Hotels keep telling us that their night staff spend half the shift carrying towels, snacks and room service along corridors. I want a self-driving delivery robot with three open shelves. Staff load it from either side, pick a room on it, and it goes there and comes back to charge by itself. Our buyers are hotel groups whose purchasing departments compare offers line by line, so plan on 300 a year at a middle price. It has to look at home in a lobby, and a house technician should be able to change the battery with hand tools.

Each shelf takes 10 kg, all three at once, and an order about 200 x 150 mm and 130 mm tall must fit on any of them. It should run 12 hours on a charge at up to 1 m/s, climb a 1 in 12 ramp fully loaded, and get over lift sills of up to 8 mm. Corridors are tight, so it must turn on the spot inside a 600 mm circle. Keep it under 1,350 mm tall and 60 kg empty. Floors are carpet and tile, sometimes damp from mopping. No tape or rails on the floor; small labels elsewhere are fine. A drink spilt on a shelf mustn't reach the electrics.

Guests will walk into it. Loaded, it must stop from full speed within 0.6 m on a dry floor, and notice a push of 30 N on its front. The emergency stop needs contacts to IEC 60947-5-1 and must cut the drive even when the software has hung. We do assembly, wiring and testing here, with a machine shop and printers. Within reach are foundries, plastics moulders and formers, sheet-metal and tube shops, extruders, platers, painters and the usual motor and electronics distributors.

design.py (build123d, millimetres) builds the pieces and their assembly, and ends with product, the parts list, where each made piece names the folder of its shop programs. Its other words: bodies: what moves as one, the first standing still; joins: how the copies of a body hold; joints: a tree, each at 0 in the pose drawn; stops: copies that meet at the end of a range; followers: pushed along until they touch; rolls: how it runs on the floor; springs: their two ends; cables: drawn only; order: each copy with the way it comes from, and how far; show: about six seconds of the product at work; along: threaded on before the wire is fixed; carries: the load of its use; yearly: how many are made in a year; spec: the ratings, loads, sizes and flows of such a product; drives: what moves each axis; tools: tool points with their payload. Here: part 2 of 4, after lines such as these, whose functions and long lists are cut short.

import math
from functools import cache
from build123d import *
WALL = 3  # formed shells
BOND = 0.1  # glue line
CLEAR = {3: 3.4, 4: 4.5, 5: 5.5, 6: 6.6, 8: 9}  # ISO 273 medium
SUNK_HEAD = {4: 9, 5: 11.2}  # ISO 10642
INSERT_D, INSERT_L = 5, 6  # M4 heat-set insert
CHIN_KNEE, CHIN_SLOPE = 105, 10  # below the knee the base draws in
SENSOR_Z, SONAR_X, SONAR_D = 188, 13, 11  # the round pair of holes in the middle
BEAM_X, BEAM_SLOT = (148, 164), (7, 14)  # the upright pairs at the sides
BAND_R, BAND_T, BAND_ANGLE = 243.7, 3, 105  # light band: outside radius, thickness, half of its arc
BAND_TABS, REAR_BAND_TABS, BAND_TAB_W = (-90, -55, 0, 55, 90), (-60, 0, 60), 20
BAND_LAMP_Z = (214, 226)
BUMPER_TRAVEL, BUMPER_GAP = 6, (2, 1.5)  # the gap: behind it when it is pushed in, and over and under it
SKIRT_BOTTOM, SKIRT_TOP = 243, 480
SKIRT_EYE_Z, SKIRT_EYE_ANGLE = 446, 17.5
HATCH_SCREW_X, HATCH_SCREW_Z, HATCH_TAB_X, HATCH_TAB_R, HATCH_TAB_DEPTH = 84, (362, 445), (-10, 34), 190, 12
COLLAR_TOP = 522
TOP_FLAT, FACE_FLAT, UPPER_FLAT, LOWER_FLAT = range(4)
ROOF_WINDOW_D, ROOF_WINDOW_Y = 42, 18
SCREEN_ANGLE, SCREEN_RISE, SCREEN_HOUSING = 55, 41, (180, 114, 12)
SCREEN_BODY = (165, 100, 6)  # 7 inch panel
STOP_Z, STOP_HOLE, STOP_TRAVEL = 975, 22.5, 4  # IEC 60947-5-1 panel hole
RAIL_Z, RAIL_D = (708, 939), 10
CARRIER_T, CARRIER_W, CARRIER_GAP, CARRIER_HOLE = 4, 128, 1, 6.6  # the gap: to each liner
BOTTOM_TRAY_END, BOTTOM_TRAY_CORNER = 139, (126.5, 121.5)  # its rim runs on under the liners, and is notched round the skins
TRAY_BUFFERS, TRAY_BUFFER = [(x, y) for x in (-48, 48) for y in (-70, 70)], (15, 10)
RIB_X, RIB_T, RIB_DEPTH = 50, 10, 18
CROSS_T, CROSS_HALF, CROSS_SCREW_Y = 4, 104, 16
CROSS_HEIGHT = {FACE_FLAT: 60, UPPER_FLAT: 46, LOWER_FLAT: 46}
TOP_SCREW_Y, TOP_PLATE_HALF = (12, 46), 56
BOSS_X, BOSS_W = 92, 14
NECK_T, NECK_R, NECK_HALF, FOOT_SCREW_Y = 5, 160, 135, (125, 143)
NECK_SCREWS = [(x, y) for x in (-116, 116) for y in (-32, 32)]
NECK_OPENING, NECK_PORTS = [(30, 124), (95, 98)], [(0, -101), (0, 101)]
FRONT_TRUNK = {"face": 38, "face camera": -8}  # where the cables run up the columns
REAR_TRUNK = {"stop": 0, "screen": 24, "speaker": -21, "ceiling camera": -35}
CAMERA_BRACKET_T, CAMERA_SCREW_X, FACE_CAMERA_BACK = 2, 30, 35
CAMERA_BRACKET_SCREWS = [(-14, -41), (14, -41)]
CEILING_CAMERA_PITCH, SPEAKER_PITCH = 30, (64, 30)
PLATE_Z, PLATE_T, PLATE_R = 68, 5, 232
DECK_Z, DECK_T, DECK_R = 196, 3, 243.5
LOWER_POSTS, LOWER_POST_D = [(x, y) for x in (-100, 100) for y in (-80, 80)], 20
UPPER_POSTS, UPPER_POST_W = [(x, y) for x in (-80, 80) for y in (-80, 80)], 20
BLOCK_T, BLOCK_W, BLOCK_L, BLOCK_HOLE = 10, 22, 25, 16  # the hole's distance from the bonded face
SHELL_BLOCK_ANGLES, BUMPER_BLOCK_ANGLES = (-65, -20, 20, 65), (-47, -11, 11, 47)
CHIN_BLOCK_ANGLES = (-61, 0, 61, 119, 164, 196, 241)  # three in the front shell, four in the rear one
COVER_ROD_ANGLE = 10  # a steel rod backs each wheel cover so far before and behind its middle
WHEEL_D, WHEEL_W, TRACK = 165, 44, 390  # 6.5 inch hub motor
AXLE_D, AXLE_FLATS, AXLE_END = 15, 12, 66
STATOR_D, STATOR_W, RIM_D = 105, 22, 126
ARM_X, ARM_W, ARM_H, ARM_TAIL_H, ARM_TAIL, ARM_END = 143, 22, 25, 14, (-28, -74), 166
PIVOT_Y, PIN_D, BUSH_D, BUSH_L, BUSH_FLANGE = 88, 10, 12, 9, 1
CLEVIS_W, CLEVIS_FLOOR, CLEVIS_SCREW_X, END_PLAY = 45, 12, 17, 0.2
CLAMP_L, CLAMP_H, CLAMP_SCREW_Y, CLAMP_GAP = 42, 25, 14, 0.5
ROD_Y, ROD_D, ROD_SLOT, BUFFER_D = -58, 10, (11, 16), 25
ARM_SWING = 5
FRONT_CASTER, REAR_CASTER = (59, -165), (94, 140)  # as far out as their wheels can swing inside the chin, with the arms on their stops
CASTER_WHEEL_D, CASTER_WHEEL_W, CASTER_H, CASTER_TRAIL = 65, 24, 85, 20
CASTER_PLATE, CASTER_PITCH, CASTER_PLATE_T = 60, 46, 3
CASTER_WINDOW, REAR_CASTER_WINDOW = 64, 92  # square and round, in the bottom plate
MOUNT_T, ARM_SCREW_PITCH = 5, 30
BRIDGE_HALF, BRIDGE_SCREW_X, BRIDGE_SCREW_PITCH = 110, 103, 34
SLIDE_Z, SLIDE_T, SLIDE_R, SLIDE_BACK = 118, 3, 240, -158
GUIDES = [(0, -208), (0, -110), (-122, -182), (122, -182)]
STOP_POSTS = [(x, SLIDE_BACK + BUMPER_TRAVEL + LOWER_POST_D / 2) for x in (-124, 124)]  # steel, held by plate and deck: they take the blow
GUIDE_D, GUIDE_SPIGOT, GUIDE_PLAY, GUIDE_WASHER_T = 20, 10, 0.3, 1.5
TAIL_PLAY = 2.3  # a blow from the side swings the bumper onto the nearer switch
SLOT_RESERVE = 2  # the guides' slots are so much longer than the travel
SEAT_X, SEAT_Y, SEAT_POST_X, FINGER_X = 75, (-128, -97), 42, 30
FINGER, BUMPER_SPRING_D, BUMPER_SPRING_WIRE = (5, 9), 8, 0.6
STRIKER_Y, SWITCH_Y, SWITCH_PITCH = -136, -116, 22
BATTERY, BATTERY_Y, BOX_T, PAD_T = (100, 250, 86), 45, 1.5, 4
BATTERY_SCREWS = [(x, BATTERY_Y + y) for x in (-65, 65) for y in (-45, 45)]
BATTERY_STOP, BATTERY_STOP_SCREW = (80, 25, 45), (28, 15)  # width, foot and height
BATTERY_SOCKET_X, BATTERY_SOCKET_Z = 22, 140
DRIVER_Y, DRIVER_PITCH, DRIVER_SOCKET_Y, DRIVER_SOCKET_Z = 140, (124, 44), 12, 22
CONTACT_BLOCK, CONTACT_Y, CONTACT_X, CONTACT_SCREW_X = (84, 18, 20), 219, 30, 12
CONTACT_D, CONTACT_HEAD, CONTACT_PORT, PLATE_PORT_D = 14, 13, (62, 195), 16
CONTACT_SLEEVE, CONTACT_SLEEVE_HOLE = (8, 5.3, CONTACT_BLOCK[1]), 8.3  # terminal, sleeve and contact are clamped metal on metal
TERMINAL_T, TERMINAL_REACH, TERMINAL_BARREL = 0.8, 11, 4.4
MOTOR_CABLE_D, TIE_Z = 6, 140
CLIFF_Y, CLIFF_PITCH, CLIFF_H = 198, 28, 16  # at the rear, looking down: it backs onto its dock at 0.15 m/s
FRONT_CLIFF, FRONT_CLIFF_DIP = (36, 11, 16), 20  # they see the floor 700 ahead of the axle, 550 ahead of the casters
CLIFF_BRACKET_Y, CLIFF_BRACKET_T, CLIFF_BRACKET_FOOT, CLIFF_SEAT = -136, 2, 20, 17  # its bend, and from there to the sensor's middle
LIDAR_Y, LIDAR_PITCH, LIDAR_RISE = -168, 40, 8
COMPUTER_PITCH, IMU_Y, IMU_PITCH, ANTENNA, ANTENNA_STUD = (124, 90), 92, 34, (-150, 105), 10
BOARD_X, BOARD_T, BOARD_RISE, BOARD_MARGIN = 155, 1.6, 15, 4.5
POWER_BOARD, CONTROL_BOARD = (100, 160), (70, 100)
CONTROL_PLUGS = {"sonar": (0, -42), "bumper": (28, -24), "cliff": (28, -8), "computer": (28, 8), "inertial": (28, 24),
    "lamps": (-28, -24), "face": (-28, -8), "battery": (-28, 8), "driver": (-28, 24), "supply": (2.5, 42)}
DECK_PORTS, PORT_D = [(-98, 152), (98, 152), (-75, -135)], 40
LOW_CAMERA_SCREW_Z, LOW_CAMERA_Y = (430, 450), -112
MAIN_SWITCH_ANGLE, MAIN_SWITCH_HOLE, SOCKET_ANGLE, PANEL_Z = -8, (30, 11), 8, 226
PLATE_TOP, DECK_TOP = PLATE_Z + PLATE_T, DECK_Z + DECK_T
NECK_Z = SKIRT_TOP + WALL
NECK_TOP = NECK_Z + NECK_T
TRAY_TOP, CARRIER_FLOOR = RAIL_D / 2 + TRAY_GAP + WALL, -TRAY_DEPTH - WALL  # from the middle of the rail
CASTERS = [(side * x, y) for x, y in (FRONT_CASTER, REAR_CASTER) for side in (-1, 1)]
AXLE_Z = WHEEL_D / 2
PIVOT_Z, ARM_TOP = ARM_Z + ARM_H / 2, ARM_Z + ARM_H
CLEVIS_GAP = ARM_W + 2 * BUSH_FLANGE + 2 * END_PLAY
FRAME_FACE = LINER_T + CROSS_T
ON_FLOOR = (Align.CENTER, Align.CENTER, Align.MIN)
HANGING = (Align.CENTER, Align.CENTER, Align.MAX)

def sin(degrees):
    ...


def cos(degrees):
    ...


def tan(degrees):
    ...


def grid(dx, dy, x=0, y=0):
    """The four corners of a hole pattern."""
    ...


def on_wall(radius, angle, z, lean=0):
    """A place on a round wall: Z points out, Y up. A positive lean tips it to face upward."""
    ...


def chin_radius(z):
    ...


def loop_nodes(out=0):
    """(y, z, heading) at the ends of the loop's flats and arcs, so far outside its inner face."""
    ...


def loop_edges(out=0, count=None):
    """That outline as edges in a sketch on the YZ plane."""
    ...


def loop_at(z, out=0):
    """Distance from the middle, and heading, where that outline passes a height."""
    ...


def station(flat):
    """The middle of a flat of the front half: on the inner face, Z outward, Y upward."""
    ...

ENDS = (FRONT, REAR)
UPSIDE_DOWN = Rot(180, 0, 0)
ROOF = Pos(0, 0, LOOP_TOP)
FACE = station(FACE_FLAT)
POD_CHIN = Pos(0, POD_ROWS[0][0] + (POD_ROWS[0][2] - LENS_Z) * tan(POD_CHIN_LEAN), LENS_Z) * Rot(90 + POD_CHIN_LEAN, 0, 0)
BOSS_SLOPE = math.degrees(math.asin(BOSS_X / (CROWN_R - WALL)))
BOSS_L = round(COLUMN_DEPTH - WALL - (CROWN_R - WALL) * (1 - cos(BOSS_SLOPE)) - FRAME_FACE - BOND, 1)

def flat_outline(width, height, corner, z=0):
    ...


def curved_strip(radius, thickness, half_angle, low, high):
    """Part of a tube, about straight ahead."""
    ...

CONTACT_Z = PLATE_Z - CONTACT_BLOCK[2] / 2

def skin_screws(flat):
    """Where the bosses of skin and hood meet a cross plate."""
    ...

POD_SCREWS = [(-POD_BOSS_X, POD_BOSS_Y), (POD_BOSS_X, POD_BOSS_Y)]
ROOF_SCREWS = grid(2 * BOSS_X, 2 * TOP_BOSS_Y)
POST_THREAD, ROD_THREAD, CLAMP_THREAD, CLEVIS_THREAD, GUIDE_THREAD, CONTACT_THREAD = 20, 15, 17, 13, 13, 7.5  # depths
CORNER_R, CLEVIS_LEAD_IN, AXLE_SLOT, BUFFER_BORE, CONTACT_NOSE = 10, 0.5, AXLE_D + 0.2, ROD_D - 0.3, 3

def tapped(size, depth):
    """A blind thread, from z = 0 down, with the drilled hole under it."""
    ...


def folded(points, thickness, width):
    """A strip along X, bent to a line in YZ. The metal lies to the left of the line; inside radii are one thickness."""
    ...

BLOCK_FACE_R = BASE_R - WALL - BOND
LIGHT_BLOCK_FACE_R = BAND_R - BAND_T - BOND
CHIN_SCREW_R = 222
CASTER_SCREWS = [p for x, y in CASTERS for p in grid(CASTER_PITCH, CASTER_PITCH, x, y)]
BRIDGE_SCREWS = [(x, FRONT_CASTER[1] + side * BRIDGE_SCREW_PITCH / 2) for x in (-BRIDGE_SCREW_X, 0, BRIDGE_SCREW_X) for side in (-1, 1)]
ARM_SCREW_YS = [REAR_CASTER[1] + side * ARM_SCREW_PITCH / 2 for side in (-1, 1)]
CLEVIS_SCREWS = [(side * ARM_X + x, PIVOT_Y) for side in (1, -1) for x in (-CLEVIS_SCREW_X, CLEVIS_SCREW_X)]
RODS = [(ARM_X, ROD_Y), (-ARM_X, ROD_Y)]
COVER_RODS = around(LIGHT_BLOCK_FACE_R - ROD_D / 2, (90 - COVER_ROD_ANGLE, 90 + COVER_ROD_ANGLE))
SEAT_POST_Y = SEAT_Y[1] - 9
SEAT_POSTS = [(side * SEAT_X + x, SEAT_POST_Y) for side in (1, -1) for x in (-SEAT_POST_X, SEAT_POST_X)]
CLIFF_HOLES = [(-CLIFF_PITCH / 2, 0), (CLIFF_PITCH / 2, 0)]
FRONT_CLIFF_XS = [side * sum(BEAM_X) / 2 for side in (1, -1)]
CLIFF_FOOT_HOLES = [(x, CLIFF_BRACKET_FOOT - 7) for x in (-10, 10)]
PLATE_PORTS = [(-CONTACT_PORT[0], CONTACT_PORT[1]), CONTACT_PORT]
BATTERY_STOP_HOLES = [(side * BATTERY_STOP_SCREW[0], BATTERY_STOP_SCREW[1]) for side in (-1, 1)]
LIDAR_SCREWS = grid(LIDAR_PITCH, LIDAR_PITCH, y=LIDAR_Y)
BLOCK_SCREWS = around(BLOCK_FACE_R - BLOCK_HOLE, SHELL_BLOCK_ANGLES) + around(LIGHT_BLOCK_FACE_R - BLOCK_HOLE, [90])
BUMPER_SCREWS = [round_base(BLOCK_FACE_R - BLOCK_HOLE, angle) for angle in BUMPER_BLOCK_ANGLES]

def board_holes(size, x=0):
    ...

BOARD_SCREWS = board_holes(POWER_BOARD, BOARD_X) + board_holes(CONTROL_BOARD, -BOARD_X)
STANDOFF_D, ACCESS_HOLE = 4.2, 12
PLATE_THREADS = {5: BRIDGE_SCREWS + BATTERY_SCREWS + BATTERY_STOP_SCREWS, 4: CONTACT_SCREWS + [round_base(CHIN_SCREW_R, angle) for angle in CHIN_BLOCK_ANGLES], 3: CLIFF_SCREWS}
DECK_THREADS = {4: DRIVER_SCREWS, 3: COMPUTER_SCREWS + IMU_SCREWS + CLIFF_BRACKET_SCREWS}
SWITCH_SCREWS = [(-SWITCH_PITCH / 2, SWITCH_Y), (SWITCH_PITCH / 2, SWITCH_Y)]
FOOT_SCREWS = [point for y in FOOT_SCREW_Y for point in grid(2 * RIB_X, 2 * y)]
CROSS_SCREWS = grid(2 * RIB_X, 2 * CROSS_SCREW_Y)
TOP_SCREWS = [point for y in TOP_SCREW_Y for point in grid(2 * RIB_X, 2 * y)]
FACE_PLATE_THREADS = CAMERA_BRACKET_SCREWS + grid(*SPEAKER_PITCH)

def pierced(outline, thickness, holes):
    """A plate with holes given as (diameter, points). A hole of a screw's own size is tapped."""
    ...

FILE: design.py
# Chassis


def make_bottom_plate():
    wheel_x, wheel_y = TRACK / 2 - WHEEL_W / 2 - 5, WHEEL_D / 2 + 7
    with BuildSketch() as outline:
        Circle(PLATE_R)
        for side in (-1, 1):
            with Locations((side * (wheel_x + 50), 0)):
                Rectangle(100, 2 * wheel_y, mode=Mode.SUBTRACT)
            with Locations((side * wheel_x, 0)):
                Rectangle(2 * (wheel_x - TRACK / 2 + AXLE_END + 15), CLAMP_L + 16, mode=Mode.SUBTRACT)
        fillet(outline.vertices().filter_by(lambda v: abs(v.Y) > 1), 5)
        with Locations(*CASTERS[:2]):  # the casters come off through these
            RectangleRounded(CASTER_WINDOW, CASTER_WINDOW, 8, mode=Mode.SUBTRACT)
    return pierced(outline.sketch, PLATE_T, [
        (REAR_CASTER_WINDOW, CASTERS[2:]), (CLEAR[8], LOWER_POSTS + STOP_POSTS), (CLEAR[6], CLEVIS_SCREWS + RODS), (CLEAR[5], GUIDES + SEAT_POSTS),
        (PLATE_PORT_D, PLATE_PORTS), *PLATE_THREADS.items()])


def make_deck():
    with BuildSketch() as outline:
        Circle(DECK_R)
        for angle in (*BAND_TABS, *(180 + a for a in REAR_BAND_TABS)):
            with Locations(Rot(0, 0, angle) * Pos(0, -DECK_R)):
                Rectangle(BAND_TAB_W, 2 * (DECK_R - BAND_R + BAND_T + 0.4), mode=Mode.SUBTRACT)
        with Locations(*[(x, CLIFF_BRACKET_Y + 1) for x in FRONT_CLIFF_XS]):
            RectangleRounded(FRONT_CLIFF[0] + 4, 100, 1.5, align=(Align.CENTER, Align.MAX), mode=Mode.SUBTRACT)
    return pierced(outline.sketch, DECK_T, [
        (CLEAR[8], LOWER_POSTS + STOP_POSTS + UPPER_POSTS), (CLEAR[6], [*RODS, *COVER_RODS, ANTENNA]), (CLEAR[4], BLOCK_SCREWS), (CLEAR[3], LIDAR_SCREWS),
        (PORT_D, DECK_PORTS), (ACCESS_HOLE, BUMPER_SCREWS[1:3]), (STANDOFF_D, BOARD_SCREWS), *DECK_THREADS.items()])


def make_caster_bridge():
    """It carries both front casters, on spacers above the bottom plate."""
    return pierced(flat_outline(2 * BRIDGE_HALF, CASTER_PLATE, 5, FRONT_CASTER[1]), MOUNT_T, [(CLEAR[5], BRIDGE_SCREWS), (5, CASTER_SCREWS[:8])])


CLIFF_TONGUE = Rot(FRONT_CLIFF_DIP, 0, 0) * Pos(0, -CLIFF_SEAT, CLIFF_BRACKET_T)


def make_cliff_bracket():
    """Its origin is under its bend."""
    tongue = CLIFF_SEAT + 7
    with BuildPart() as bracket:
        add(folded([(-tongue * cos(FRONT_CLIFF_DIP), -tongue * sin(FRONT_CLIFF_DIP)), (0, 0), (CLIFF_BRACKET_FOOT, 0)], CLIFF_BRACKET_T, FRONT_CLIFF[0] + 2))
        with Locations(*CLIFF_FOOT_HOLES):
            Hole(CLEAR[3] / 2)
        with Locations(*[CLIFF_TONGUE * Pos(*hole) for hole in CLIFF_HOLES]):
            Hole(3 / 2, CLIFF_BRACKET_T + 1)
    return bracket.part


def round_post(diameter, length, thread, depth):
    with BuildPart() as post:
        Cylinder(diameter / 2, length, align=ON_FLOOR)
        chamfer(post.edges().filter_by(GeomType.CIRCLE), 0.5)
        with Locations(Pos(0, 0, length), UPSIDE_DOWN):
            add(tapped(thread, depth), mode=Mode.SUBTRACT)
    return post.part


def make_lower_post():
    return round_post(LOWER_POST_D, DECK_Z - PLATE_TOP, 8, POST_THREAD)


def make_guide_rod():
    return round_post(ROD_D, DECK_Z - PLATE_TOP, 6, ROD_THREAD)


UPPER_POST_HOLES = [on_wall(UPPER_POST_W / 2, 0, z - DECK_TOP) for z in LOW_CAMERA_SCREW_Z]


def make_upper_post():
    length = NECK_Z - DECK_TOP
    with BuildPart() as post:
        Box(UPPER_POST_W, UPPER_POST_W, length, align=ON_FLOOR)
        with Locations(Pos(0, 0, length), UPSIDE_DOWN):
            add(tapped(8, POST_THREAD), mode=Mode.SUBTRACT)
        with Locations(*UPPER_POST_HOLES):
            add(tapped(4, 10), mode=Mode.SUBTRACT)
    return post.part


def make_shell_block():
    """Bonded into a shell; its origin is the mouth of its insert."""
    with BuildPart() as block:
        with BuildSketch():
            with Locations((0, BLOCK_FACE_R - BLOCK_HOLE)):
                Circle(BLOCK_FACE_R)
            with Locations((0, BLOCK_L - BLOCK_HOLE)):
                RectangleRounded(BLOCK_W, BLOCK_L + 5, 2, align=(Align.CENTER, Align.MAX), mode=Mode.INTERSECT)
        extrude(amount=-BLOCK_T)
        Hole(INSERT_D / 2)
    return block.part


def make_hatch_tab():
    """Its long end is bonded behind the skirt or the rear shell, with hatch or door as its jig; its origin is the mouth of its insert's hole."""
    start, end = HATCH_TAB_X
    with BuildPart() as tab:
        with BuildSketch(Plane.XZ):
            with Locations((0, -HATCH_TAB_R)):
                Circle(HATCH_TAB_R)
            with Locations((start, -HATCH_TAB_DEPTH)):
                Rectangle(end - start, 2 * HATCH_TAB_DEPTH, align=Align.MIN, mode=Mode.INTERSECT)
        extrude(amount=BLOCK_T / 2, both=True)
        Hole(INSERT_D / 2)
    return tab.part


CHIN_BLOCK_W, CHIN_BLOCK_BACK = 20, 8
CHIN_BLOCK_REACH = round(chin_radius(PLATE_Z) - WALL / cos(CHIN_SLOPE) - 0.25 - CHIN_SCREW_R, 1)


def make_chin_block():
    with BuildPart() as block:
        with BuildSketch(Plane.YZ):
            Polygon((-CHIN_BLOCK_REACH, 0), (BLOCK_T * tan(CHIN_SLOPE) - CHIN_BLOCK_REACH, -BLOCK_T), (CHIN_BLOCK_BACK, -BLOCK_T), (CHIN_BLOCK_BACK, 0), align=None)
        extrude(amount=CHIN_BLOCK_W / 2, both=True)
        Hole(CLEAR[4] / 2)
    return block.part


# Suspension


def arm_profile():
    """Seen from the side, about the pivot."""
    half, step, tail, end = ARM_H / 2, ARM_TAIL[0] - PIVOT_Y, ARM_TAIL[1] - PIVOT_Y, ARM_END - PIVOT_Y
    neck, seat = (step - 14, half - ARM_TAIL_H), (REAR_CASTER[1] - CASTER_PLATE / 2 - 2 - PIVOT_Y, CASTER_H + MOUNT_T - PIVOT_Z)  # the caster's bracket lies on the seat
    with BuildSketch() as profile:
        Polygon((end, seat[1]), (end, half), (tail, half), (tail, neck[1]), neck, (step, -half), (seat[0] - 5, -half), seat, align=None)
        fillet(profile.vertices().group_by(Axis.X)[0] + profile.vertices().group_by(Axis.X)[-1], 2)
        fillet([profile.vertices().sort_by_distance(corner)[0] for corner in (neck, seat)], CORNER_R)
    return profile.sketch


def make_suspension_arm():
    with BuildPart() as arm:
        with BuildSketch(Plane.YZ):
            add(arm_profile())
            Circle(BUSH_D / 2, mode=Mode.SUBTRACT)
        extrude(amount=ARM_W / 2, both=True)
        chamfer(arm.edges().filter_by(lambda e: e.geom_type == GeomType.CIRCLE and abs(e.radius - BUSH_D / 2) < 0.01), 0.4)
        with BuildSketch():
            with Locations((0, ROD_Y - PIVOT_Y)):
                SlotOverall(ROD_SLOT[1], ROD_SLOT[0], rotation=90)
        extrude(amount=ARM_H, both=True, mode=Mode.SUBTRACT)
        with Locations(*[Pos(0, y - PIVOT_Y, -ARM_H / 2) * UPSIDE_DOWN for y in (-CLAMP_SCREW_Y, CLAMP_SCREW_Y, *ARM_SCREW_YS)]):
            add(tapped(6, CLAMP_THREAD), mode=Mode.SUBTRACT)
    return arm.part


def make_caster_bracket():
    """Under the rear end of an arm, about the caster's axis; the arm lies toward +x."""
    reach = ARM_X - REAR_CASTER[0]
    with BuildSketch() as outline:
        with Locations((-CASTER_PLATE / 2, 0)):
            RectangleRounded(CASTER_PLATE / 2 + reach + ARM_W / 2, CASTER_PLATE, 7, align=(Align.MIN, Align.CENTER))
    return pierced(outline.sketch, MOUNT_T, [(CLEAR[6], [(reach, y - REAR_CASTER[1]) for y in ARM_SCREW_YS]), (5, grid(CASTER_PITCH, CASTER_PITCH))])


def make_axle_clamp():
    """It squeezes the axle's flats against the arm; its origin is the arm's underside."""
    with BuildPart() as clamp:
        with Locations((0, 0, -CLAMP_GAP)):
            Box(ARM_W, CLAMP_L, CLAMP_H, align=HANGING)
        Box(ARM_W, AXLE_SLOT, AXLE_FLATS, align=HANGING, mode=Mode.SUBTRACT)
        with Locations((0, -CLAMP_SCREW_Y), (0, CLAMP_SCREW_Y)):
            Hole(CLEAR[6] / 2)
    return clamp.part


def clevis_profile():
    with BuildSketch() as profile:
        Rectangle(ARM_H, ARM_TOP - PLATE_TOP, align=(Align.CENTER, Align.MIN))
        fillet(profile.vertices().group_by(Axis.Y)[-1], CORNER_R)
    return profile.sketch


def make_pivot_clevis():
    with BuildPart() as clevis:
        with BuildSketch(Plane.YZ):
            add(clevis_profile())
            with Locations((0, PIVOT_Z - PLATE_TOP)):
                Circle(PIN_D / 2, mode=Mode.SUBTRACT)
        extrude(amount=CLEVIS_W / 2, both=True)
        chamfer(clevis.edges().filter_by(lambda e: e.geom_type == GeomType.CIRCLE and abs(e.radius - PIN_D / 2) < 0.01), CLEVIS_LEAD_IN)
        with Locations((0, 0, CLEVIS_FLOOR)):
            Box(CLEVIS_GAP, 2 * ARM_H, ARM_TOP, align=ON_FLOOR, mode=Mode.SUBTRACT)
        with Locations(*[Pos(x, 0) * UPSIDE_DOWN for x in (-CLEVIS_SCREW_X, CLEVIS_SCREW_X)]):
            add(tapped(6, CLEVIS_THREAD), mode=Mode.SUBTRACT)
    return clevis.part


PIN_FIT, PIN_HEAD, CLIP_GROOVE, CLIP_T = PIN_D - 0.04, (14, 3), 8, 1  # DIN 6799 size 8
PIN_GRIP = CLEVIS_W + 0.3
PIN_L = PIN_GRIP + 4


def make_pivot_pin():
    with BuildPart() as pin:
        Cylinder(PIN_HEAD[0] / 2, PIN_HEAD[1], align=HANGING)
        Cylinder(PIN_FIT / 2, PIN_L, align=ON_FLOOR)
        chamfer(pin.edges().group_by(Axis.Z)[0] + pin.edges().group_by(Axis.Z)[-1], 0.5)
        with BuildSketch(Plane.XY.offset(PIN_GRIP)):
            Circle(PIN_D)
            Circle(CLIP_GROOVE / 2, mode=Mode.SUBTRACT)
        extrude(amount=CLIP_T + 0.1, mode=Mode.SUBTRACT)
    return pin.part


def tube(outer, bore, length):
    with BuildPart() as part:
        Cylinder(outer / 2, length, align=ON_FLOOR)
        Hole(bore / 2)
    return part.part


STOP_RISE = (PIVOT_Y - ROD_Y + BUFFER_D / 2 - 2) * tan(ARM_SWING)
BUMP_STOP_L = round(DECK_Z - ARM_TOP - STOP_RISE, 1)
REBOUND_STOP_L = round(ARM_TOP - ARM_TAIL_H - STOP_RISE - PLATE_TOP, 1)


def make_bump_stop():
    return tube(BUFFER_D, BUFFER_BORE, BUMP_STOP_L)


def make_rebound_stop():
    return tube(BUFFER_D, BUFFER_BORE, REBOUND_STOP_L)


# Bumper slide


def finger(x, y, way):
    """A spring sits on it."""
    width, length = FINGER
    with BuildSketch() as tip:
        Polygon(*[(x + across, y + way * along) for across, along in ((-width / 2, -1), (width / 2, -1),
            (width / 2, length - 2), (1, length), (-1, length), (-width / 2, length - 2))][::way], align=None)
    return tip.sketch


SPRING_XS = [side * SEAT_X + x for side in (1, -1) for x in (-FINGER_X, FINGER_X)]
STRIKER_W, STRIKER_H = 22, 20


def make_bumper_carrier():
    with BuildSketch() as outline:
        Circle(SLIDE_R)
        with Locations((0, SLIDE_BACK + 15)):
            Rectangle(2 * SLIDE_R, SLIDE_R, align=(Align.CENTER, Align.MAX), mode=Mode.INTERSECT)
        with Locations((0, SLIDE_BACK)):
            Rectangle(290, 30, align=(Align.CENTER, Align.MIN), mode=Mode.SUBTRACT)
            Rectangle(30, GUIDES[1][1] + 15 - SLIDE_BACK, align=(Align.CENTER, Align.MIN))
        fillet(outline.vertices().filter_by(lambda v: abs(v.X) > 1), 3)
        for x in SPRING_XS:
            add(finger(x, SLIDE_BACK, 1))
        for k, (x, y) in enumerate(GUIDES):  # the slots' rear ends hold it against its springs; it swings about the first
            with Locations((x, y + GUIDE_SPIGOT / 2)):
                SlotOverall(GUIDE_SPIGOT + BUMPER_TRAVEL + SLOT_RESERVE, GUIDE_SPIGOT + (TAIL_PLAY if k else GUIDE_PLAY), rotation=90, align=(Align.MAX, Align.CENTER), mode=Mode.SUBTRACT)
    with BuildPart() as carrier:
        add(pierced(outline.sketch, SLIDE_T, [(CLEAR[4], BUMPER_SCREWS)]))
        with Locations((-SEAT_X, 0), (SEAT_X, 0)):
            add(folded([(SLIDE_BACK - 1, 0), (STRIKER_Y, 0), (STRIKER_Y, STRIKER_H)], SLIDE_T, STRIKER_W))
    return carrier.part


def make_spring_seat():
    with BuildSketch() as outline:
        with Locations((0, sum(SEAT_Y) / 2)):
            RectangleRounded(2 * SEAT_POST_X + 18, SEAT_Y[1] - SEAT_Y[0], 3)
        for x in (-FINGER_X, FINGER_X):
            add(finger(x, SEAT_Y[0], -1))
    return pierced(outline.sketch, SLIDE_T, [(CLEAR[5], [(x, SEAT_POST_Y) for x in (-SEAT_POST_X, SEAT_POST_X)]), (3, SWITCH_SCREWS)])


GUIDE_L = SLIDE_Z - PLATE_TOP
GUIDE_TOP = GUIDE_L + SLIDE_T + GUIDE_PLAY


def make_bumper_guide():
    with BuildPart() as guide:
        Cylinder(GUIDE_D / 2, GUIDE_L, align=ON_FLOOR)
        Cylinder(GUIDE_SPIGOT / 2, GUIDE_TOP, align=ON_FLOOR)
        chamfer(guide.edges().group_by(Axis.Z)[0] + guide.edges().group_by(Axis.Z)[-1], 0.3)
        with Locations(Pos(0, 0, GUIDE_TOP), UPSIDE_DOWN):
            add(tapped(5, GUIDE_THREAD), mode=Mode.SUBTRACT)
    return guide.part


def make_bumper_spring():
    return tube(BUMPER_SPRING_D, BUMPER_SPRING_D - 2 * BUMPER_SPRING_WIRE, SEAT_Y[0] - SLIDE_BACK)


# Battery and dock contacts

BOX_HALF, LID_W, BOX_PLAY = BATTERY_SCREWS[-1][0] + 8, 116, 0.5
BOX_SCREWS = [(x, y - BATTERY_Y) for x, y in BATTERY_SCREWS]


def make_battery_box():
    """With the lid it makes a tunnel that is open to the rear."""
    front = -BATTERY[1] / 2 - BOX_T
    with BuildPart() as box:
        add(folded([(front, BATTERY_STOP[2]), (front, 0), (BATTERY[1] / 2 - 4, 0)], BOX_T, BATTERY[0] - 14))
        with BuildSketch():
            RectangleRounded(2 * BOX_HALF, LID_W, 4)
        extrude(amount=BOX_T)
        with Locations(*BOX_SCREWS):
            Hole(CLEAR[5] / 2)
    return box.part


def make_battery_lid():
    half, height = BATTERY[0] / 2 + BOX_PLAY, BATTERY[2] + BOX_PLAY
    with BuildPart() as lid:
        add(folded([(-BOX_HALF, 0), (-half, 0), (-half, height), (half, height), (half, 0), (BOX_HALF, 0)], BOX_T, LID_W).rotate(Axis.Z, 90))
        with Locations(*BOX_SCREWS):
            Hole(CLEAR[5] / 2)
    return lid.part


def make_battery_stop():
    """It presses the pack into the tunnel through its pad, and is unscrewed through the door."""
    width, foot, height = BATTERY_STOP
    with BuildPart() as stop:
        add(folded([(0, height), (0, 0), (foot, 0)], BOX_T, width))
        with Locations(*BATTERY_STOP_HOLES):
            Hole(CLEAR[5] / 2)
    return stop.part


def make_battery_pad():
    with BuildPart() as pad:
        with BuildSketch():
            RectangleRounded(BATTERY_STOP[0] - 6, BATTERY_STOP[2] - 15, 4)
        extrude(amount=PAD_T)
    return pad.part


def make_contact_block():
    with BuildPart() as block:
        Box(*CONTACT_BLOCK)
        with Locations((-CONTACT_SCREW_X, 0), (CONTACT_SCREW_X, 0)):
            Hole(CLEAR[4] / 2)
        with Locations(*[Pos(x, 0) * Rot(90, 0, 0) for x in (-CONTACT_X, CONTACT_X)]):
            Hole(CONTACT_SLEEVE_HOLE / 2)
    return block.part


def make_dock_contact():
    with BuildPart() as contact:
        Cylinder(CONTACT_D / 2, CONTACT_HEAD, align=ON_FLOOR)
        fillet(contact.edges().group_by(Axis.Z)[-1], CONTACT_NOSE)
        add(tapped(5, CONTACT_THREAD).rotate(Axis.X, 180), mode=Mode.SUBTRACT)
    return contact.part


# Upper frame


def make_neck_plate():
    """It shuts the neck, and leaves the collar's drains free at both sides."""
    with BuildSketch() as outline:
        Circle(NECK_R)
        Rectangle(2 * NECK_HALF, 2 * NECK_R + 10, mode=Mode.INTERSECT)
    with BuildPart() as plate:
        add(pierced(outline.sketch, NECK_T, [(CLEAR[8], UPPER_POSTS), (CLEAR[4], NECK_SCREWS), (4, TRAY_BUFFERS), (PORT_D, NECK_PORTS)]))
        with Locations(*[Pos(x, y) * UPSIDE_DOWN for x, y in FOOT_SCREWS]):
            CounterSinkHole(CLEAR[5] / 2, SUNK_HEAD[5] / 2, counter_sink_angle=90)
    return plate.part


def upright_threads():
    """(place, size, depth) of the tapped holes in an upright's inner edge and foot."""
    edge = Pos(0, 0, FRAME_FACE) * UPSIDE_DOWN
    return [
        *[(ROOF * Pos(0, -y) * edge, 4, 10) for y in TOP_SCREW_Y],
        *[(station(flat) * Pos(0, y) * edge, 4, 10) for flat in CROSS_HEIGHT for y in (-CROSS_SCREW_Y, CROSS_SCREW_Y)],
        *[(station(flat) * edge, 5, 12.5) for flat in (UPPER_FLAT, LOWER_FLAT)],
        *[(Pos(0, -y, NECK_TOP) * UPSIDE_DOWN, 5, 10) for y in FOOT_SCREW_Y]]


def make_upright():
    inner, outer = loop_nodes(FRAME_FACE), loop_nodes(FRAME_FACE + RIB_DEPTH)
    heel, toe = 11 - FOOT_SCREW_Y[0], -8 - FOOT_SCREW_Y[1]
    with BuildPart() as upright:
        with BuildSketch(Plane.YZ):
            with BuildLine():
                add(loop_edges(FRAME_FACE, 10) + loop_edges(FRAME_FACE + RIB_DEPTH, 8))
                Line(inner[0][:2], outer[0][:2])
                Polyline(inner[10][:2], (1 - BOTTOM_TRAY_END, COLLAR_TOP - 6), (heel, NECK_TOP + 16), (heel, NECK_TOP), (toe, NECK_TOP), (toe - 30, COLLAR_TOP + 3), outer[8][:2])
            make_face()
        extrude(amount=RIB_T / 2, both=True)
        split(bisect_by=Plane.XZ.offset(1), keep=Keep.TOP)
        for place, size, depth in upright_threads():
            add(tapped(size, depth).moved(place), mode=Mode.SUBTRACT)
    return upright.part


def cross_plate(outline, holes, sunk):
    """Its countersunk face lies on the liner."""
    with BuildPart() as plate:
        add(pierced(outline, CROSS_T, holes))
        with Locations(*[Pos(x, y) * UPSIDE_DOWN for x, y in sunk]):
            CounterSinkHole(CLEAR[4] / 2, SUNK_HEAD[4] / 2, counter_sink_angle=90)
    return plate.part


def make_shelf_cross_plate():
    holes = [(CLEAR[4], skin_screws(UPPER_FLAT)), (CLEAR[5], [(-RIB_X, 0), (RIB_X, 0)])]
    return cross_plate(flat_outline(2 * CROSS_HALF, CROSS_HEIGHT[UPPER_FLAT], 6), holes, CROSS_SCREWS)


def make_face_cross_plate():
    """In front it carries pod and camera, at the rear the speaker."""
    with BuildSketch() as outline:
        Rectangle(2 * CROSS_HALF, CROSS_HEIGHT[FACE_FLAT])
        Rectangle(48, 7 - CAMERA_BRACKET_SCREWS[0][1], align=(Align.CENTER, Align.MAX))
        fillet(outline.vertices(), 4)
    holes = [(CLEAR[4], skin_screws(FACE_FLAT) + POD_SCREWS), (3, FACE_PLATE_THREADS), (34, [(0, 0)])]
    return cross_plate(outline.sketch, holes, CROSS_SCREWS)


CEILING_CAMERA_SCREWS = grid(CEILING_CAMERA_PITCH, CEILING_CAMERA_PITCH, y=ROOF_WINDOW_Y)


def make_top_plate():
    holes = [(CLEAR[4], ROOF_SCREWS), (3, CEILING_CAMERA_SCREWS)]
    return cross_plate(flat_outline(2 * CROSS_HALF, 2 * TOP_PLATE_HALF, 6), holes, TOP_SCREWS)


def make_skin_boss():
    """Its slanted end is bonded to a skin, and falls toward +x. Its sides are set square to its cross plate."""
    with BuildPart() as boss:
        Box(BOSS_W, BOSS_W, 2 * BOSS_L, align=ON_FLOOR)
        split(bisect_by=Plane((0, 0, BOSS_L), z_dir=(sin(BOSS_SLOPE), 0, cos(BOSS_SLOPE))), keep=Keep.BOTTOM)
        Hole(INSERT_D / 2)
    return boss.part


def carrier_holes(flat, rail_z):
    """For the screws into the uprights."""
    return [Pos(0, 0, -rail_z) * end * station(flat) * Pos(x, 0, -CARRIER_GAP - CARRIER_T) * UPSIDE_DOWN for end in ENDS for x in (-RIB_X, RIB_X)]


def shelf_carrier(flat, rail_z):
    """About the middle of the rail that is welded to it."""
    floor, top = CARRIER_FLOOR - CARRIER_T, 4
    reach, heading = loop_at(rail_z, -CARRIER_GAP)
    low, high = reach - floor / tan(heading), reach - top / tan(heading)
    with BuildPart() as carrier:
        add(folded([(-high, top), (-low, floor), (low, floor), (high, top)], CARRIER_T, CARRIER_W))
        with BuildSketch(Plane.XY.offset(floor)):
            with Locations((0, -115), (0, 0), (0, 115)):
                RectangleRounded(50, 90, 15)
        extrude(amount=CARRIER_T, mode=Mode.SUBTRACT)
        with Locations(*carrier_holes(flat, rail_z)):
            Hole(CARRIER_HOLE / 2, CARRIER_T + 1)
    return carrier.part


def make_lower_shelf_carrier():
    return shelf_carrier(LOWER_FLAT, RAIL_Z[0])


def make_upper_shelf_carrier():
    return shelf_carrier(UPPER_FLAT, RAIL_Z[1])


FACE_CAMERA = POD_CHIN * Pos(0, 0, -FACE_CAMERA_BACK)


def make_face_camera_bracket():
    seat = FACE.inverse() * FACE_CAMERA * Pos(0, 0, -CAMERA_BRACKET_T)
    middle, tip = seat.position, (seat * Pos(0, 11)).position
    knee = middle.Y - (middle.Z - FRAME_FACE) * (tip.Y - middle.Y) / (tip.Z - middle.Z)
    with BuildPart() as bracket:
        add(folded([(CAMERA_BRACKET_SCREWS[0][1] - 6, FRAME_FACE), (knee, FRAME_FACE), (tip.Y, tip.Z)], CAMERA_BRACKET_T, 2 * CAMERA_SCREW_X + 14))
        with Locations(*[Pos(x, y, FRAME_FACE) for x, y in CAMERA_BRACKET_SCREWS], *[seat * Pos(x, 0) for x in (-CAMERA_SCREW_X, CAMERA_SCREW_X)]):
            Hole(CLEAR[3] / 2, CAMERA_BRACKET_T + 1)
    return bracket.part


POST_FACE_Y = UPPER_POSTS[0][1] - UPPER_POST_W / 2
LOW_CAMERA_POST_SCREWS = [Pos(x, 0) * on_wall(CAMERA_BRACKET_T - POST_FACE_Y, 0, z) for x in (UPPER_POSTS[0][0], UPPER_POSTS[-1][0]) for z in LOW_CAMERA_SCREW_Z]
LOW_CAMERA = on_wall(-LOW_CAMERA_Y, 0, SKIRT_EYE_Z)


def make_skirt_camera_bracket():
    foot, wall, rise = UPPER_POSTS[-1][0] + UPPER_POST_W / 2, 62, POST_FACE_Y - LOW_CAMERA_Y - CAMERA_BRACKET_T
    low, high = LOW_CAMERA_SCREW_Z
    hat = folded([(-foot, 0), (-wall, 0), (-wall, rise), (wall, rise), (wall, 0), (foot, 0)], CAMERA_BRACKET_T, high - low + 16)
    with BuildPart() as bracket:
        add(hat.moved(on_wall(-POST_FACE_Y, 0, (low + high) / 2) * Rot(0, 0, 90)))
        with Locations(*LOW_CAMERA_POST_SCREWS):
            Hole(CLEAR[4] / 2, CAMERA_BRACKET_T + 1)
        with Locations(*[LOW_CAMERA * Pos(x, 0) for x in (-CAMERA_SCREW_X, CAMERA_SCREW_X)]):
            Hole(CLEAR[3] / 2, CAMERA_BRACKET_T + 1)
    return bracket.part


def make_power_board():
    return pierced(flat_outline(*POWER_BOARD, 3), BOARD_T, [(3.2, board_holes(POWER_BOARD))])


def make_control_board():
    return pierced(flat_outline(*CONTROL_BOARD, 3), BOARD_T, [(3.2, board_holes(CONTROL_BOARD))])


# Bought units


def revolved(*points):
    """About Z, from (radius, z) corners."""
    with BuildPart() as part:
        with BuildSketch(Plane.XZ):
            Polygon(*points, align=None)
        revolve(axis=Axis.Z)
    return part.part


HUB_BEARING = (15, 32, 9)  # 6002-2RS
HUB_HALF = WHEEL_W / 2
HUB_BEARING_Z = (-HUB_HALF + 1, HUB_HALF - 1.5 - HUB_BEARING[2])


def hub_stator():
    """Axle and wound pack. The wheel's middle plane is z = 0, and the cable leaves at -z."""
    with BuildPart() as stator:
        with BuildSketch(Plane.XY.offset(-STATOR_W / 2 + 1)):
            Circle(STATOR_D / 2)
            with PolarLocations(STATOR_D / 2 - 9, 27):
                RectangleRounded(15, 5, 2, mode=Mode.SUBTRACT)
            with PolarLocations(22, 6):
                Circle(7, mode=Mode.SUBTRACT)
        extrude(amount=STATOR_W - 2)
        add(revolved((0, -AXLE_END), (AXLE_D / 2, -AXLE_END), (AXLE_D / 2, HUB_BEARING_Z[0] + HUB_BEARING[2]), (9.5, HUB_BEARING_Z[0] + HUB_BEARING[2]),
            (9.5, HUB_BEARING_Z[1]), (AXLE_D / 2, HUB_BEARING_Z[1]), (AXLE_D / 2, HUB_HALF - 1.7), (0, HUB_HALF - 1.7)))
        with Locations(*[(side * (AXLE_FLATS / 2 + 2), 0, ARM_X + ARM_W / 2 - TRACK / 2) for side in (-1, 1)]):
            Box(4, AXLE_D, AXLE_END, align=HANGING, mode=Mode.SUBTRACT)
        Cylinder(3.5, AXLE_END, align=HANGING, mode=Mode.SUBTRACT)
    return stator.part


def hub_rotor():
    """Rim, magnet ring and outer side."""
    bore, seat, z = STATOR_D / 2 + 0.5, HUB_BEARING[1] / 2, HUB_BEARING_Z[1]
    return revolved((0, HUB_HALF), (RIM_D / 2 - 4, HUB_HALF - 1), (RIM_D / 2, HUB_HALF - 4), (RIM_D / 2, 4 - HUB_HALF), (bore + 2, 4 - HUB_HALF),
        (bore + 2, -STATOR_W / 2), (bore, -STATOR_W / 2), (bore, STATOR_W / 2), (bore + 2, STATOR_W / 2), (bore + 2, HUB_HALF - 4), (seat + 5, HUB_HALF - 4),
        (seat + 4, z), (seat, z), (seat, z + HUB_BEARING[2]), (seat - 3, z + HUB_BEARING[2]), (seat - 3, HUB_HALF - 1.2), (0, HUB_HALF - 1.2))


def hub_cover():
    seat, z = HUB_BEARING[1] / 2, HUB_BEARING_Z[0]
    return revolved((seat - 3, -HUB_HALF), (RIM_D / 2 - 4, -HUB_HALF), (RIM_D / 2, 4 - HUB_HALF), (seat + 5, 4 - HUB_HALF),
        (seat + 4, z + HUB_BEARING[2]), (seat, z + HUB_BEARING[2]), (seat, z), (seat - 3, z))


def hub_encoder():
    """Hall and encoder board on the stator."""
    return tube(84, 50, 2)


def tyre():
    with BuildPart() as part:
        with Locations((0, 0, -HUB_HALF)):
            add(tube(WHEEL_D, RIM_D, WHEEL_W))
        fillet(part.edges().filter_by(lambda e: e.geom_type == GeomType.CIRCLE and e.radius > RIM_D / 2 + 1), 11)
        for z in (-7, 5):
            add(tube(WHEEL_D + 2, WHEEL_D - 4, 2).moved(Pos(0, 0, z)), mode=Mode.SUBTRACT)
    return part.part


def flanged_bush():
    outside = BUSH_D / 2 + 0.02  # press fit
    return revolved((PIN_D / 2, BUSH_FLANGE), (9, BUSH_FLANGE), (9, 0), (outside, 0), (outside, 0.5 - BUSH_L), (outside - 0.2, -BUSH_L), (PIN_D / 2, -BUSH_L))


CASTER_RACE_Z = CASTER_H - CASTER_PLATE_T - 5

def caster_plate():
    with BuildPart() as plate:
        with Locations((0, 0, CASTER_H - CASTER_PLATE_T)):
            add(pierced(flat_outline(CASTER_PLATE, CASTER_PLATE, 7), CASTER_PLATE_T, [(6.3, grid(CASTER_PITCH, CASTER_PITCH))]))
        add(revolved((0, CASTER_H - 1), (22, CASTER_H - 1), (22, CASTER_RACE_Z), (6, CASTER_RACE_Z), (6, CASTER_RACE_Z - 4.1), (9, CASTER_RACE_Z - 4.1), (9, CASTER_RACE_Z - 6), (0, CASTER_RACE_Z - 6)))
    return plate.part


def caster_fork():
    axle, inside, sheet = CASTER_WHEEL_D / 2, CASTER_WHEEL_W / 2 + 0.3, 2.5
    with BuildPart() as fork:
        with Locations((0, 0, CASTER_RACE_Z - 4)):
            add(tube(44, 12.1, 4))
        with BuildSketch(Plane.YZ.offset(inside), Plane.YZ.offset(-inside - sheet)) as cheek:
            Polygon((-16, CASTER_RACE_Z - 2), (CASTER_TRAIL - 7, axle - 9), (CASTER_TRAIL + 11, axle - 9), (16, CASTER_RACE_Z - 2), align=None)
            fillet(cheek.vertices().group_by(Axis.Y)[0], 6)
        extrude(amount=sheet)
        with Locations((0, CASTER_TRAIL, axle)):
            Cylinder(4, CASTER_WHEEL_W + 9, rotation=(0, 90, 0))
    return fork.part


def caster_wheel():
    with BuildPart() as wheel:
        Cylinder(CASTER_WHEEL_D / 2, CASTER_WHEEL_W)
        fillet(wheel.edges().filter_by(GeomType.CIRCLE), 5)
        Hole(4.05)
    return wheel.part


SIGNAL_SOCKET, POWER_SOCKET, SOCKET_REACH = (9, 5), (15, 8), 3


def with_sockets(body, places, size=SIGNAL_SOCKET):
    """Shrouded sockets, each with a key at one corner. A place's Z points out of the body."""
    width, height = size
    with BuildSketch() as shroud:
        Rectangle(width + 2, height + 2)
        Polygon((-width / 2, -height / 2), (width / 2, -height / 2), (width / 2, height / 2 - 2), (width / 2 - 2, height / 2), (-width / 2, height / 2), align=None, mode=Mode.SUBTRACT)
    with BuildPart() as unit:
        add(body)
        for place in places:
            extrude(shroud.face().moved(place * Pos(0, 0, -1)), SOCKET_REACH + 1, dir=place.z_axis.direction)
    return unit.part


def on_side(angle, half, along, z):
    """A place on an upright face of a box, which looks to the front (0), left (90), rear (180) or right (-90)."""
    return on_wall(half, angle, z) * Pos(along, 0)


def flanged_case(width, length, height, flange, screws, hole):
    """A box on a base plate that stands out at both sides."""
    with BuildPart() as case:
        add(pierced(flat_outline(width + 2 * flange, length, 3), 2, [(hole, screws)]))
        with BuildSketch():
            RectangleRounded(width, length, 3)
        extrude(amount=height)
    return case.part


def finned_case(width, length, height, pitch, screw):
    with BuildPart() as case:
        add(flanged_case(width, length, height, 14, grid(*pitch), CLEAR[screw]))
        with Locations((0, 0, height)):
            with GridLocations(9, 1, int(width / 9) - 1, 1):
                Box(5, length, 7, align=HANGING, mode=Mode.SUBTRACT)
    return case.part


DRIVER_SIDE, COMPUTER_SIDE, COMPUTER_END = DRIVER_PITCH[0] / 2 - 8, COMPUTER_PITCH[0] / 2 - 8, COMPUTER_PITCH[1] / 2 + 11
DRIVER_SOCKETS = {name: on_side(90 * side, DRIVER_SIDE, side * y, DRIVER_SOCKET_Z) for name, side, y in (
    ("left", 1, DRIVER_SOCKET_Y), ("right", -1, DRIVER_SOCKET_Y), ("supply", 1, -DRIVER_SOCKET_Y), ("bus", -1, -DRIVER_SOCKET_Y))}
COMPUTER_SOCKETS = {
    **{name: on_side(angle, COMPUTER_END, x, z) for name, angle, x, z in (
        ("lidar", 0, 0, LIDAR_RISE + 9), ("skirt camera", 0, 30, 31), ("face camera", 0, FRONT_TRUNK["face camera"], 31),
        *((name, 180, REAR_TRUNK[name], 31) for name in ("screen", "speaker", "ceiling camera")))},
    "supply": on_side(90, COMPUTER_SIDE, -25, 33), "control": on_side(-90, COMPUTER_SIDE, -CONTROL_PLUGS["computer"][1], 33), "antenna": on_side(-90, COMPUTER_SIDE, -30, 10)}
BATTERY_SOCKETS = {name: on_side(180, BATTERY[1] / 2, x, BATTERY_SOCKET_Z - PLATE_TOP - BOX_T) for name, x in (("supply", -BATTERY_SOCKET_X), ("thermistor", BATTERY_SOCKET_X))}


def motor_driver():
    *large, bus = DRIVER_SOCKETS.values()
    return with_sockets(with_sockets(finned_case(2 * DRIVER_SIDE, DRIVER_PITCH[1] + 12, 38, DRIVER_PITCH, 4), large, POWER_SOCKET), [bus])


def computer():
    return with_sockets(finned_case(2 * COMPUTER_SIDE, 2 * COMPUTER_END, 52, COMPUTER_PITCH, 3), COMPUTER_SOCKETS.values())


def inertial_unit():
    return with_sockets(flanged_case(IMU_PITCH - 10, 26, 14, 10, [(-IMU_PITCH / 2, 0), (IMU_PITCH / 2, 0)], CLEAR[3]), [Pos(0, 0, 14)])


def battery():
    with BuildPart() as pack:
        Box(*BATTERY, align=ON_FLOOR)
        fillet(pack.edges(), 4)
    return with_sockets(with_sockets(pack.part, [BATTERY_SOCKETS["supply"]], POWER_SOCKET), [BATTERY_SOCKETS["thermistor"]])


def with_threads(body, points, size, depth):
    """Tapped from its seat, which is z = 0."""
    with BuildPart() as unit:
        add(body)
        with Locations(*points):
            Cylinder(size / 2, depth, align=ON_FLOOR, mode=Mode.SUBTRACT)
    return unit.part


LIDAR_THREADS = (grid(LIDAR_PITCH, LIDAR_PITCH), 3, 7)
CAMERA_THREADS = ([(-CAMERA_SCREW_X, 0), (CAMERA_SCREW_X, 0)], 3, 6)


LIDAR_SOCKET, SKIRT_CAMERA_SOCKET, FACE_CAMERA_SOCKET = on_side(180, 38, 0, 9), on_side(0, 12, 30, 12), on_side(0, 10, FRONT_TRUNK["face camera"], 14)


def lidar():
    """Its scan plane is 30 above its seat, in the middle of the slit."""
    return with_sockets(with_threads(revolved((0, 0), (38, 0), (38, 17), (35, 18), (36, 19), (35, 39), (32, 41), (0, 41)), *LIDAR_THREADS), [LIDAR_SOCKET])


def depth_camera(width, height, depth, lenses, lens_d, reach, socket):
    with BuildPart() as camera:
        with BuildSketch():
            RectangleRounded(width, height, 4)
        extrude(amount=depth)
        with Locations(*[(x, 0) for x in lenses]):
            Cylinder(lens_d / 2, reach, align=ON_FLOOR)
    return with_sockets(with_threads(camera.part, *CAMERA_THREADS), [socket])


def ceiling_camera():
    """A wide lens in a ring of infrared lamps."""
    with BuildPart() as camera:
        add(pierced(flat_outline(CEILING_CAMERA_PITCH + 8, CEILING_CAMERA_PITCH + 8, 3), 2, [(CLEAR[3], grid(CEILING_CAMERA_PITCH, CEILING_CAMERA_PITCH))]))
        Cylinder(16, 13, align=ON_FLOOR)
        Cylinder(7, 20.5, align=ON_FLOOR)
        with PolarLocations(12, 8):
            Cylinder(2.5, 18, align=ON_FLOOR)
    return with_sockets(camera.part, [on_side(180, 16, 0, 8)])


def speaker():
    with BuildPart() as unit:
        add(pierced(flat_outline(SPEAKER_PITCH[0] + 9, SPEAKER_PITCH[1] + 10, 4), 2, [(CLEAR[3], grid(*SPEAKER_PITCH))]))
        add(revolved((0, 1), (19, 1), (19, 4), (12, 8), (12, 12), (0, 12)))
    return unit.part


def panel(width, height, corner, thickness):
    return pierced(flat_outline(width, height, corner), thickness, [])


def touch_screen():
    with BuildPart() as screen:
        add(panel(SCREEN_HOUSING[0] - 7, SCREEN_HOUSING[1] - 7, 9, 1.5))
        with Locations((0, 0, -SCREEN_BODY[2])):
            add(panel(SCREEN_BODY[0], SCREEN_BODY[1], 5, SCREEN_BODY[2]))
    return with_sockets(screen.part, [Pos(0, 0, -SCREEN_BODY[2]) * UPSIDE_DOWN])


def lamp_strip():
    return curved_strip(LIGHT_BLOCK_FACE_R, 3, BAND_ANGLE - 2, *BAND_LAMP_Z)


WHEEL_LAMP_Z, WHEEL_LAMP_ANGLE = 155, COVER_ROD_ANGLE - 2


def wheel_lamp():
    return curved_strip(LIGHT_BLOCK_FACE_R, 2, WHEEL_LAMP_ANGLE, WHEEL_LAMP_Z - 5, WHEEL_LAMP_Z + 5)


CLIFF_SOCKET, FRONT_CLIFF_SOCKET = on_side(0, 5.5, 0, CLIFF_H / 2), on_side(180, FRONT_CLIFF[2] / 2, 0, FRONT_CLIFF[1] / 2)
SONAR_BOARD, SONAR_DEPTH = (44, 14, 1.6), 13
SONAR_SOCKET = Pos(0, 0, -SONAR_DEPTH - SONAR_BOARD[2]) * UPSIDE_DOWN


def cliff_sensor():
    return with_sockets(pierced(flat_outline(CLIFF_PITCH + 8, 11, 2), CLIFF_H, [(CLEAR[3], CLIFF_HOLES)]), [CLIFF_SOCKET])


def front_cliff_sensor():
    """It stands on z = 0; sender and receiver look toward -y."""
    width, height, depth = FRONT_CLIFF
    with BuildPart() as sensor:
        add(pierced(flat_outline(width, depth, 2), height, [(CLEAR[3], CLIFF_HOLES)]))
        with Locations(*[on_side(0, depth / 2, x - sum(BEAM_X) / 2, height / 2) for x in BEAM_X]):
            Cylinder(2.5, 1, align=ON_FLOOR)
    return with_sockets(sensor.part, [FRONT_CLIFF_SOCKET])


def sonar():
    """Sender and receiver are bonded into the shell's holes; their board carries the burst driver and the echo amplifier."""
    width, height, thickness = SONAR_BOARD
    with BuildPart() as module:
        with Locations((0, 0, -SONAR_DEPTH)):
            Box(width, height, thickness, align=HANGING)
            with Locations((-SONAR_X, 0), (SONAR_X, 0)):
                Cylinder(SONAR_D / 2 - BOND, SONAR_DEPTH - 1, align=ON_FLOOR)
    return with_sockets(module.part, [SONAR_SOCKET])


def switch_body():
    with BuildPart() as body:
        add(pierced(flat_outline(SWITCH_PITCH + 7, 20, 2), 10, [(CLEAR[3], [(-SWITCH_PITCH / 2, 0), (SWITCH_PITCH / 2, 0)])]))
        with Locations(on_wall(10, 0, 6)):
            Hole(2.55, 16)
    return body.part


def switch_plunger():
    return revolved((0, 0), (1.5, 0), (2.5, -1), (2.5, -17), (0, -17))


def rocker_switch():
    width, height = MAIN_SWITCH_HOLE
    with BuildPart() as switch:
        Box(width + 2, height + 3, 2, align=ON_FLOOR)
        Box(width - 0.5, height - 0.3, 18, align=HANGING)
        Box(11, 6.3, 27, align=HANGING)
        with BuildSketch(Plane.XZ):
            Polygon((-12, 2), (12, 2), (12, 5), (-12, 2.2), align=None)
        extrude(amount=4, both=True)
    return switch.part


def charging_socket():
    return revolved((0, -3), (4, -3), (4, 5), (6, 5), (6, 1.5), (7.5, 1.5), (7.5, 0), (6, 0), (6, -10), (4, -10), (4, -15), (0, -15))


def stop_switch():
    return revolved((0, -8), (7.05, -8), (7.05, 5), (9, 5), (9, 3), (19, 2), (19, 0), (11, 0), (11, -11), (10, -11), (10, -22), (0, -22))


def stop_knob():
    under = 5 + STOP_TRAVEL
    return revolved((0, -3), (7, -3), (7, under), (15, under), (15, under + 4), (12, under + 7), (0, under + 8))


def antenna():
    return revolved((0, -ANTENNA_STUD), (3, -ANTENNA_STUD), (3, 0), (6, 0), (6, 14), (4.5, 18), (3.5, 90), (0, 90))


def grommet(hole, sheet, wall, lip):
    """Its lower lip is pushed through the hole."""
    r = hole / 2
    return revolved((r - wall, -2), (r + lip, -2), (r + lip, 0), (r, 0), (r, sheet), (r + 2, sheet), (r + 2, sheet + 2), (r - wall, sheet + 2))


def ring_terminal():
    with BuildPart() as terminal:
        with BuildSketch():
            Circle(5)
            Rectangle(TERMINAL_REACH - 1, 4, align=(Align.MIN, Align.CENTER))
        extrude(amount=TERMINAL_T)
        with BuildSketch(Plane.YZ.offset(TERMINAL_REACH)):
            with Locations((0, TERMINAL_BARREL / 2 + 0.1)):
                Circle(TERMINAL_BARREL / 2)
        extrude(amount=-5)
        Hole(2.65)
    return terminal.part


TIED_CABLE_X = (LOWER_POST_D + MOTOR_CABLE_D) / 2 + 0.2


def cable_tie():
    """Round a lower post, and the motor cable beside it."""
    post, wire = LOWER_POST_D / 2, MOTOR_CABLE_D / 2 + 0.1
    lean = math.degrees(math.asin((post - wire) / TIED_CABLE_X))
    with BuildPart() as tie:
        with BuildSketch():
            with Locations((-post - 2.5, 0)):
                Rectangle(5, 6)
            for strap, mode in ((1, Mode.ADD), (0, Mode.SUBTRACT)):
                rings = [(0, post + strap), (TIED_CABLE_X, wire + strap)]
                Polygon(*[(x + r * sin(lean), side * r * cos(lean)) for side in (-1, 1) for x, r in rings[::-side]], align=None, mode=mode)
                for x, r in rings:
                    with Locations((x, 0)):
                        Circle(r, mode=mode)
        extrude(amount=2.4, both=True)
    return tie.part


def wire_saddle():
    with BuildPart() as saddle:
        Box(12, 12, 1.5, align=ON_FLOOR)
        with BuildSketch(Plane.XZ):
            with Locations((0, 9.5)):
                RectangleRounded(11, 17, 3)
                RectangleRounded(8, 14, 1.5, mode=Mode.SUBTRACT)
        extrude(amount=2, both=True)
    return saddle.part


def tray_buffer():
    across, high = TRAY_BUFFER
    return revolved((0, -NECK_T), (2, -NECK_T), (2, 0), (across / 2, 0), (across / 2, high), (0, high))


# Standard parts

CAP_HEAD = {3: (5.5, 3, 2.5), 4: (7, 4, 3), 5: (8.5, 5, 4), 6: (10, 6, 5), 8: (13, 8, 6)}  # ISO 4762: across, high, key
BUTTON_HEAD = {3: (5.7, 1.65, 2), 4: (7.6, 2.2, 2.5), 5: (9.5, 2.75, 3), 6: (10.5, 3.3, 4), 8: (14, 4.4, 5)}  # ISO 7380


def socket_screw(size, length, head, top, key, socket_depth):
    with BuildPart() as screw:
        add(revolved((0, -length), (size / 2 - 0.4, -length), (size / 2, 0.4 - length), *head, (0, top)))
        with BuildSketch(Plane.XY.offset(top)):
            RegularPolygon(key / 2, 6, major_radius=False)
        extrude(amount=-socket_depth, mode=Mode.SUBTRACT)
    return screw.part


@cache
def cap_screw(size, length):
    across, high, key = CAP_HEAD[size]
    return socket_screw(size, length, [(size / 2, 0), (across / 2, 0), (across / 2, 0.9 * high), (0.45 * across, high)], high, key, 0.55 * high)


@cache
def button_screw(size, length):
    across, high, key = BUTTON_HEAD[size]
    return socket_screw(size, length, [(size / 2, 0), (across / 2, 0), (across / 2, 0.15 * high), (0.4 * across, 0.65 * high), (0.62 * key, high)], high, key, 0.65 * high)


@cache
def sunk_screw(size, length):
    across = SUNK_HEAD[size]
    return socket_screw(size, length, [(size / 2, (size - across) / 2), (across / 2, 0)], 0, BUTTON_HEAD[size][2], 0.45 * size)


def hexagon(across_flats, length, bore):
    with BuildPart() as part:
        with BuildSketch():
            RegularPolygon(across_flats / 2, 6, major_radius=False)
            Circle(bore / 2, mode=Mode.SUBTRACT)
        extrude(amount=length)
    return part.part


def stud_spacer(length):
    with BuildPart() as spacer:
        add(hexagon(7, length, 4))
        Cylinder(2, 2.5, align=ON_FLOOR)
        Cylinder(2, NECK_T, align=HANGING)
    return spacer.part


def seat_standoff():
    return hexagon(8, GUIDE_L, 5)


def insert():
    return revolved((2, 0), (INSERT_D / 2, 0), (INSERT_D / 2, -INSERT_L), (2, -INSERT_L))


def e_clip():
    with BuildPart() as clip:
        add(tube(16, CLIP_GROOVE, CLIP_T))
        Box(10, 6.5, 4, align=(Align.MIN, Align.CENTER, Align.CENTER), mode=Mode.SUBTRACT)
    return clip.part


# Where every copy stands. Of the two drives, spring seats, front cliff sensors and wheel lights, the first is the left one

SIDES = (1, -1)


def down(points, z):
    """Upright at these points: a screw goes in from above."""
    return [Pos(x, y, z) for x, y in points]


def up(points, z):
    """A screw goes in from below."""
    return [Pos(x, y, z) * UPSIDE_DOWN for x, y in points]


def on(places, inner):
    return [place * spot for place in places for spot in inner]


def across(side, x, y, z):
    """Z points out to one side."""
    return Pos(side * x, y, z) * Rot(0, side * 90, 0)


def radially(radius, angles, z):
    return [Rot(0, 0, angle) * Pos(0, -radius, z) for angle in angles]


HERE = [Pos()]
HUBS = [across(side, TRACK / 2, 0, AXLE_Z) for side in SIDES]
SHELL_BLOCKS = [  # front shell, rear shell, wheel lights, bumper, skirt
    *on(ENDS, radially(BLOCK_FACE_R - BLOCK_HOLE, SHELL_BLOCK_ANGLES, DECK_Z)), *radially(LIGHT_BLOCK_FACE_R - BLOCK_HOLE, (90, -90), DECK_Z),
    *radially(BLOCK_FACE_R - BLOCK_HOLE, BUMPER_BLOCK_ANGLES, SLIDE_Z), *[Pos(x, y, SKIRT_TOP - WALL - BOND) * Rot(0, 0, math.copysign(90, -x)) for x, y in NECK_SCREWS]]
CHIN_BLOCKS = radially(CHIN_SCREW_R, CHIN_BLOCK_ANGLES, PLATE_Z)
STATIONS = {flat: [end * station(flat) for end in ENDS] for flat in CROSS_HEIGHT}
SHELF_STATIONS = STATIONS[LOWER_FLAT] + STATIONS[UPPER_FLAT]


def boss_spots(points):
    return [Pos(x, y) * Rot(0, 0, 0 if x > 0 else 180) for x, y in points]


SKIN_SPOTS = [  # front skin, rear skin, hood
    *on(ENDS, [station(flat) * spot for flat in CROSS_HEIGHT for spot in boss_spots(p for p in skin_screws(flat) if p[1] <= 0)]),
    *on(STATIONS[FACE_FLAT], boss_spots(p for p in skin_screws(FACE_FLAT) if p[1] > 0)), *on([ROOF], boss_spots(ROOF_SCREWS))]
SWITCHES = [Pos(side * SEAT_X, SWITCH_Y, SLIDE_Z + SLIDE_T) for side in SIDES]
TERMINALS = [Pos(side * CONTACT_X, CONTACT_Y - CONTACT_BLOCK[1] / 2, CONTACT_Z) * Rot(90, 0, 90 - 90 * side) for side in SIDES]
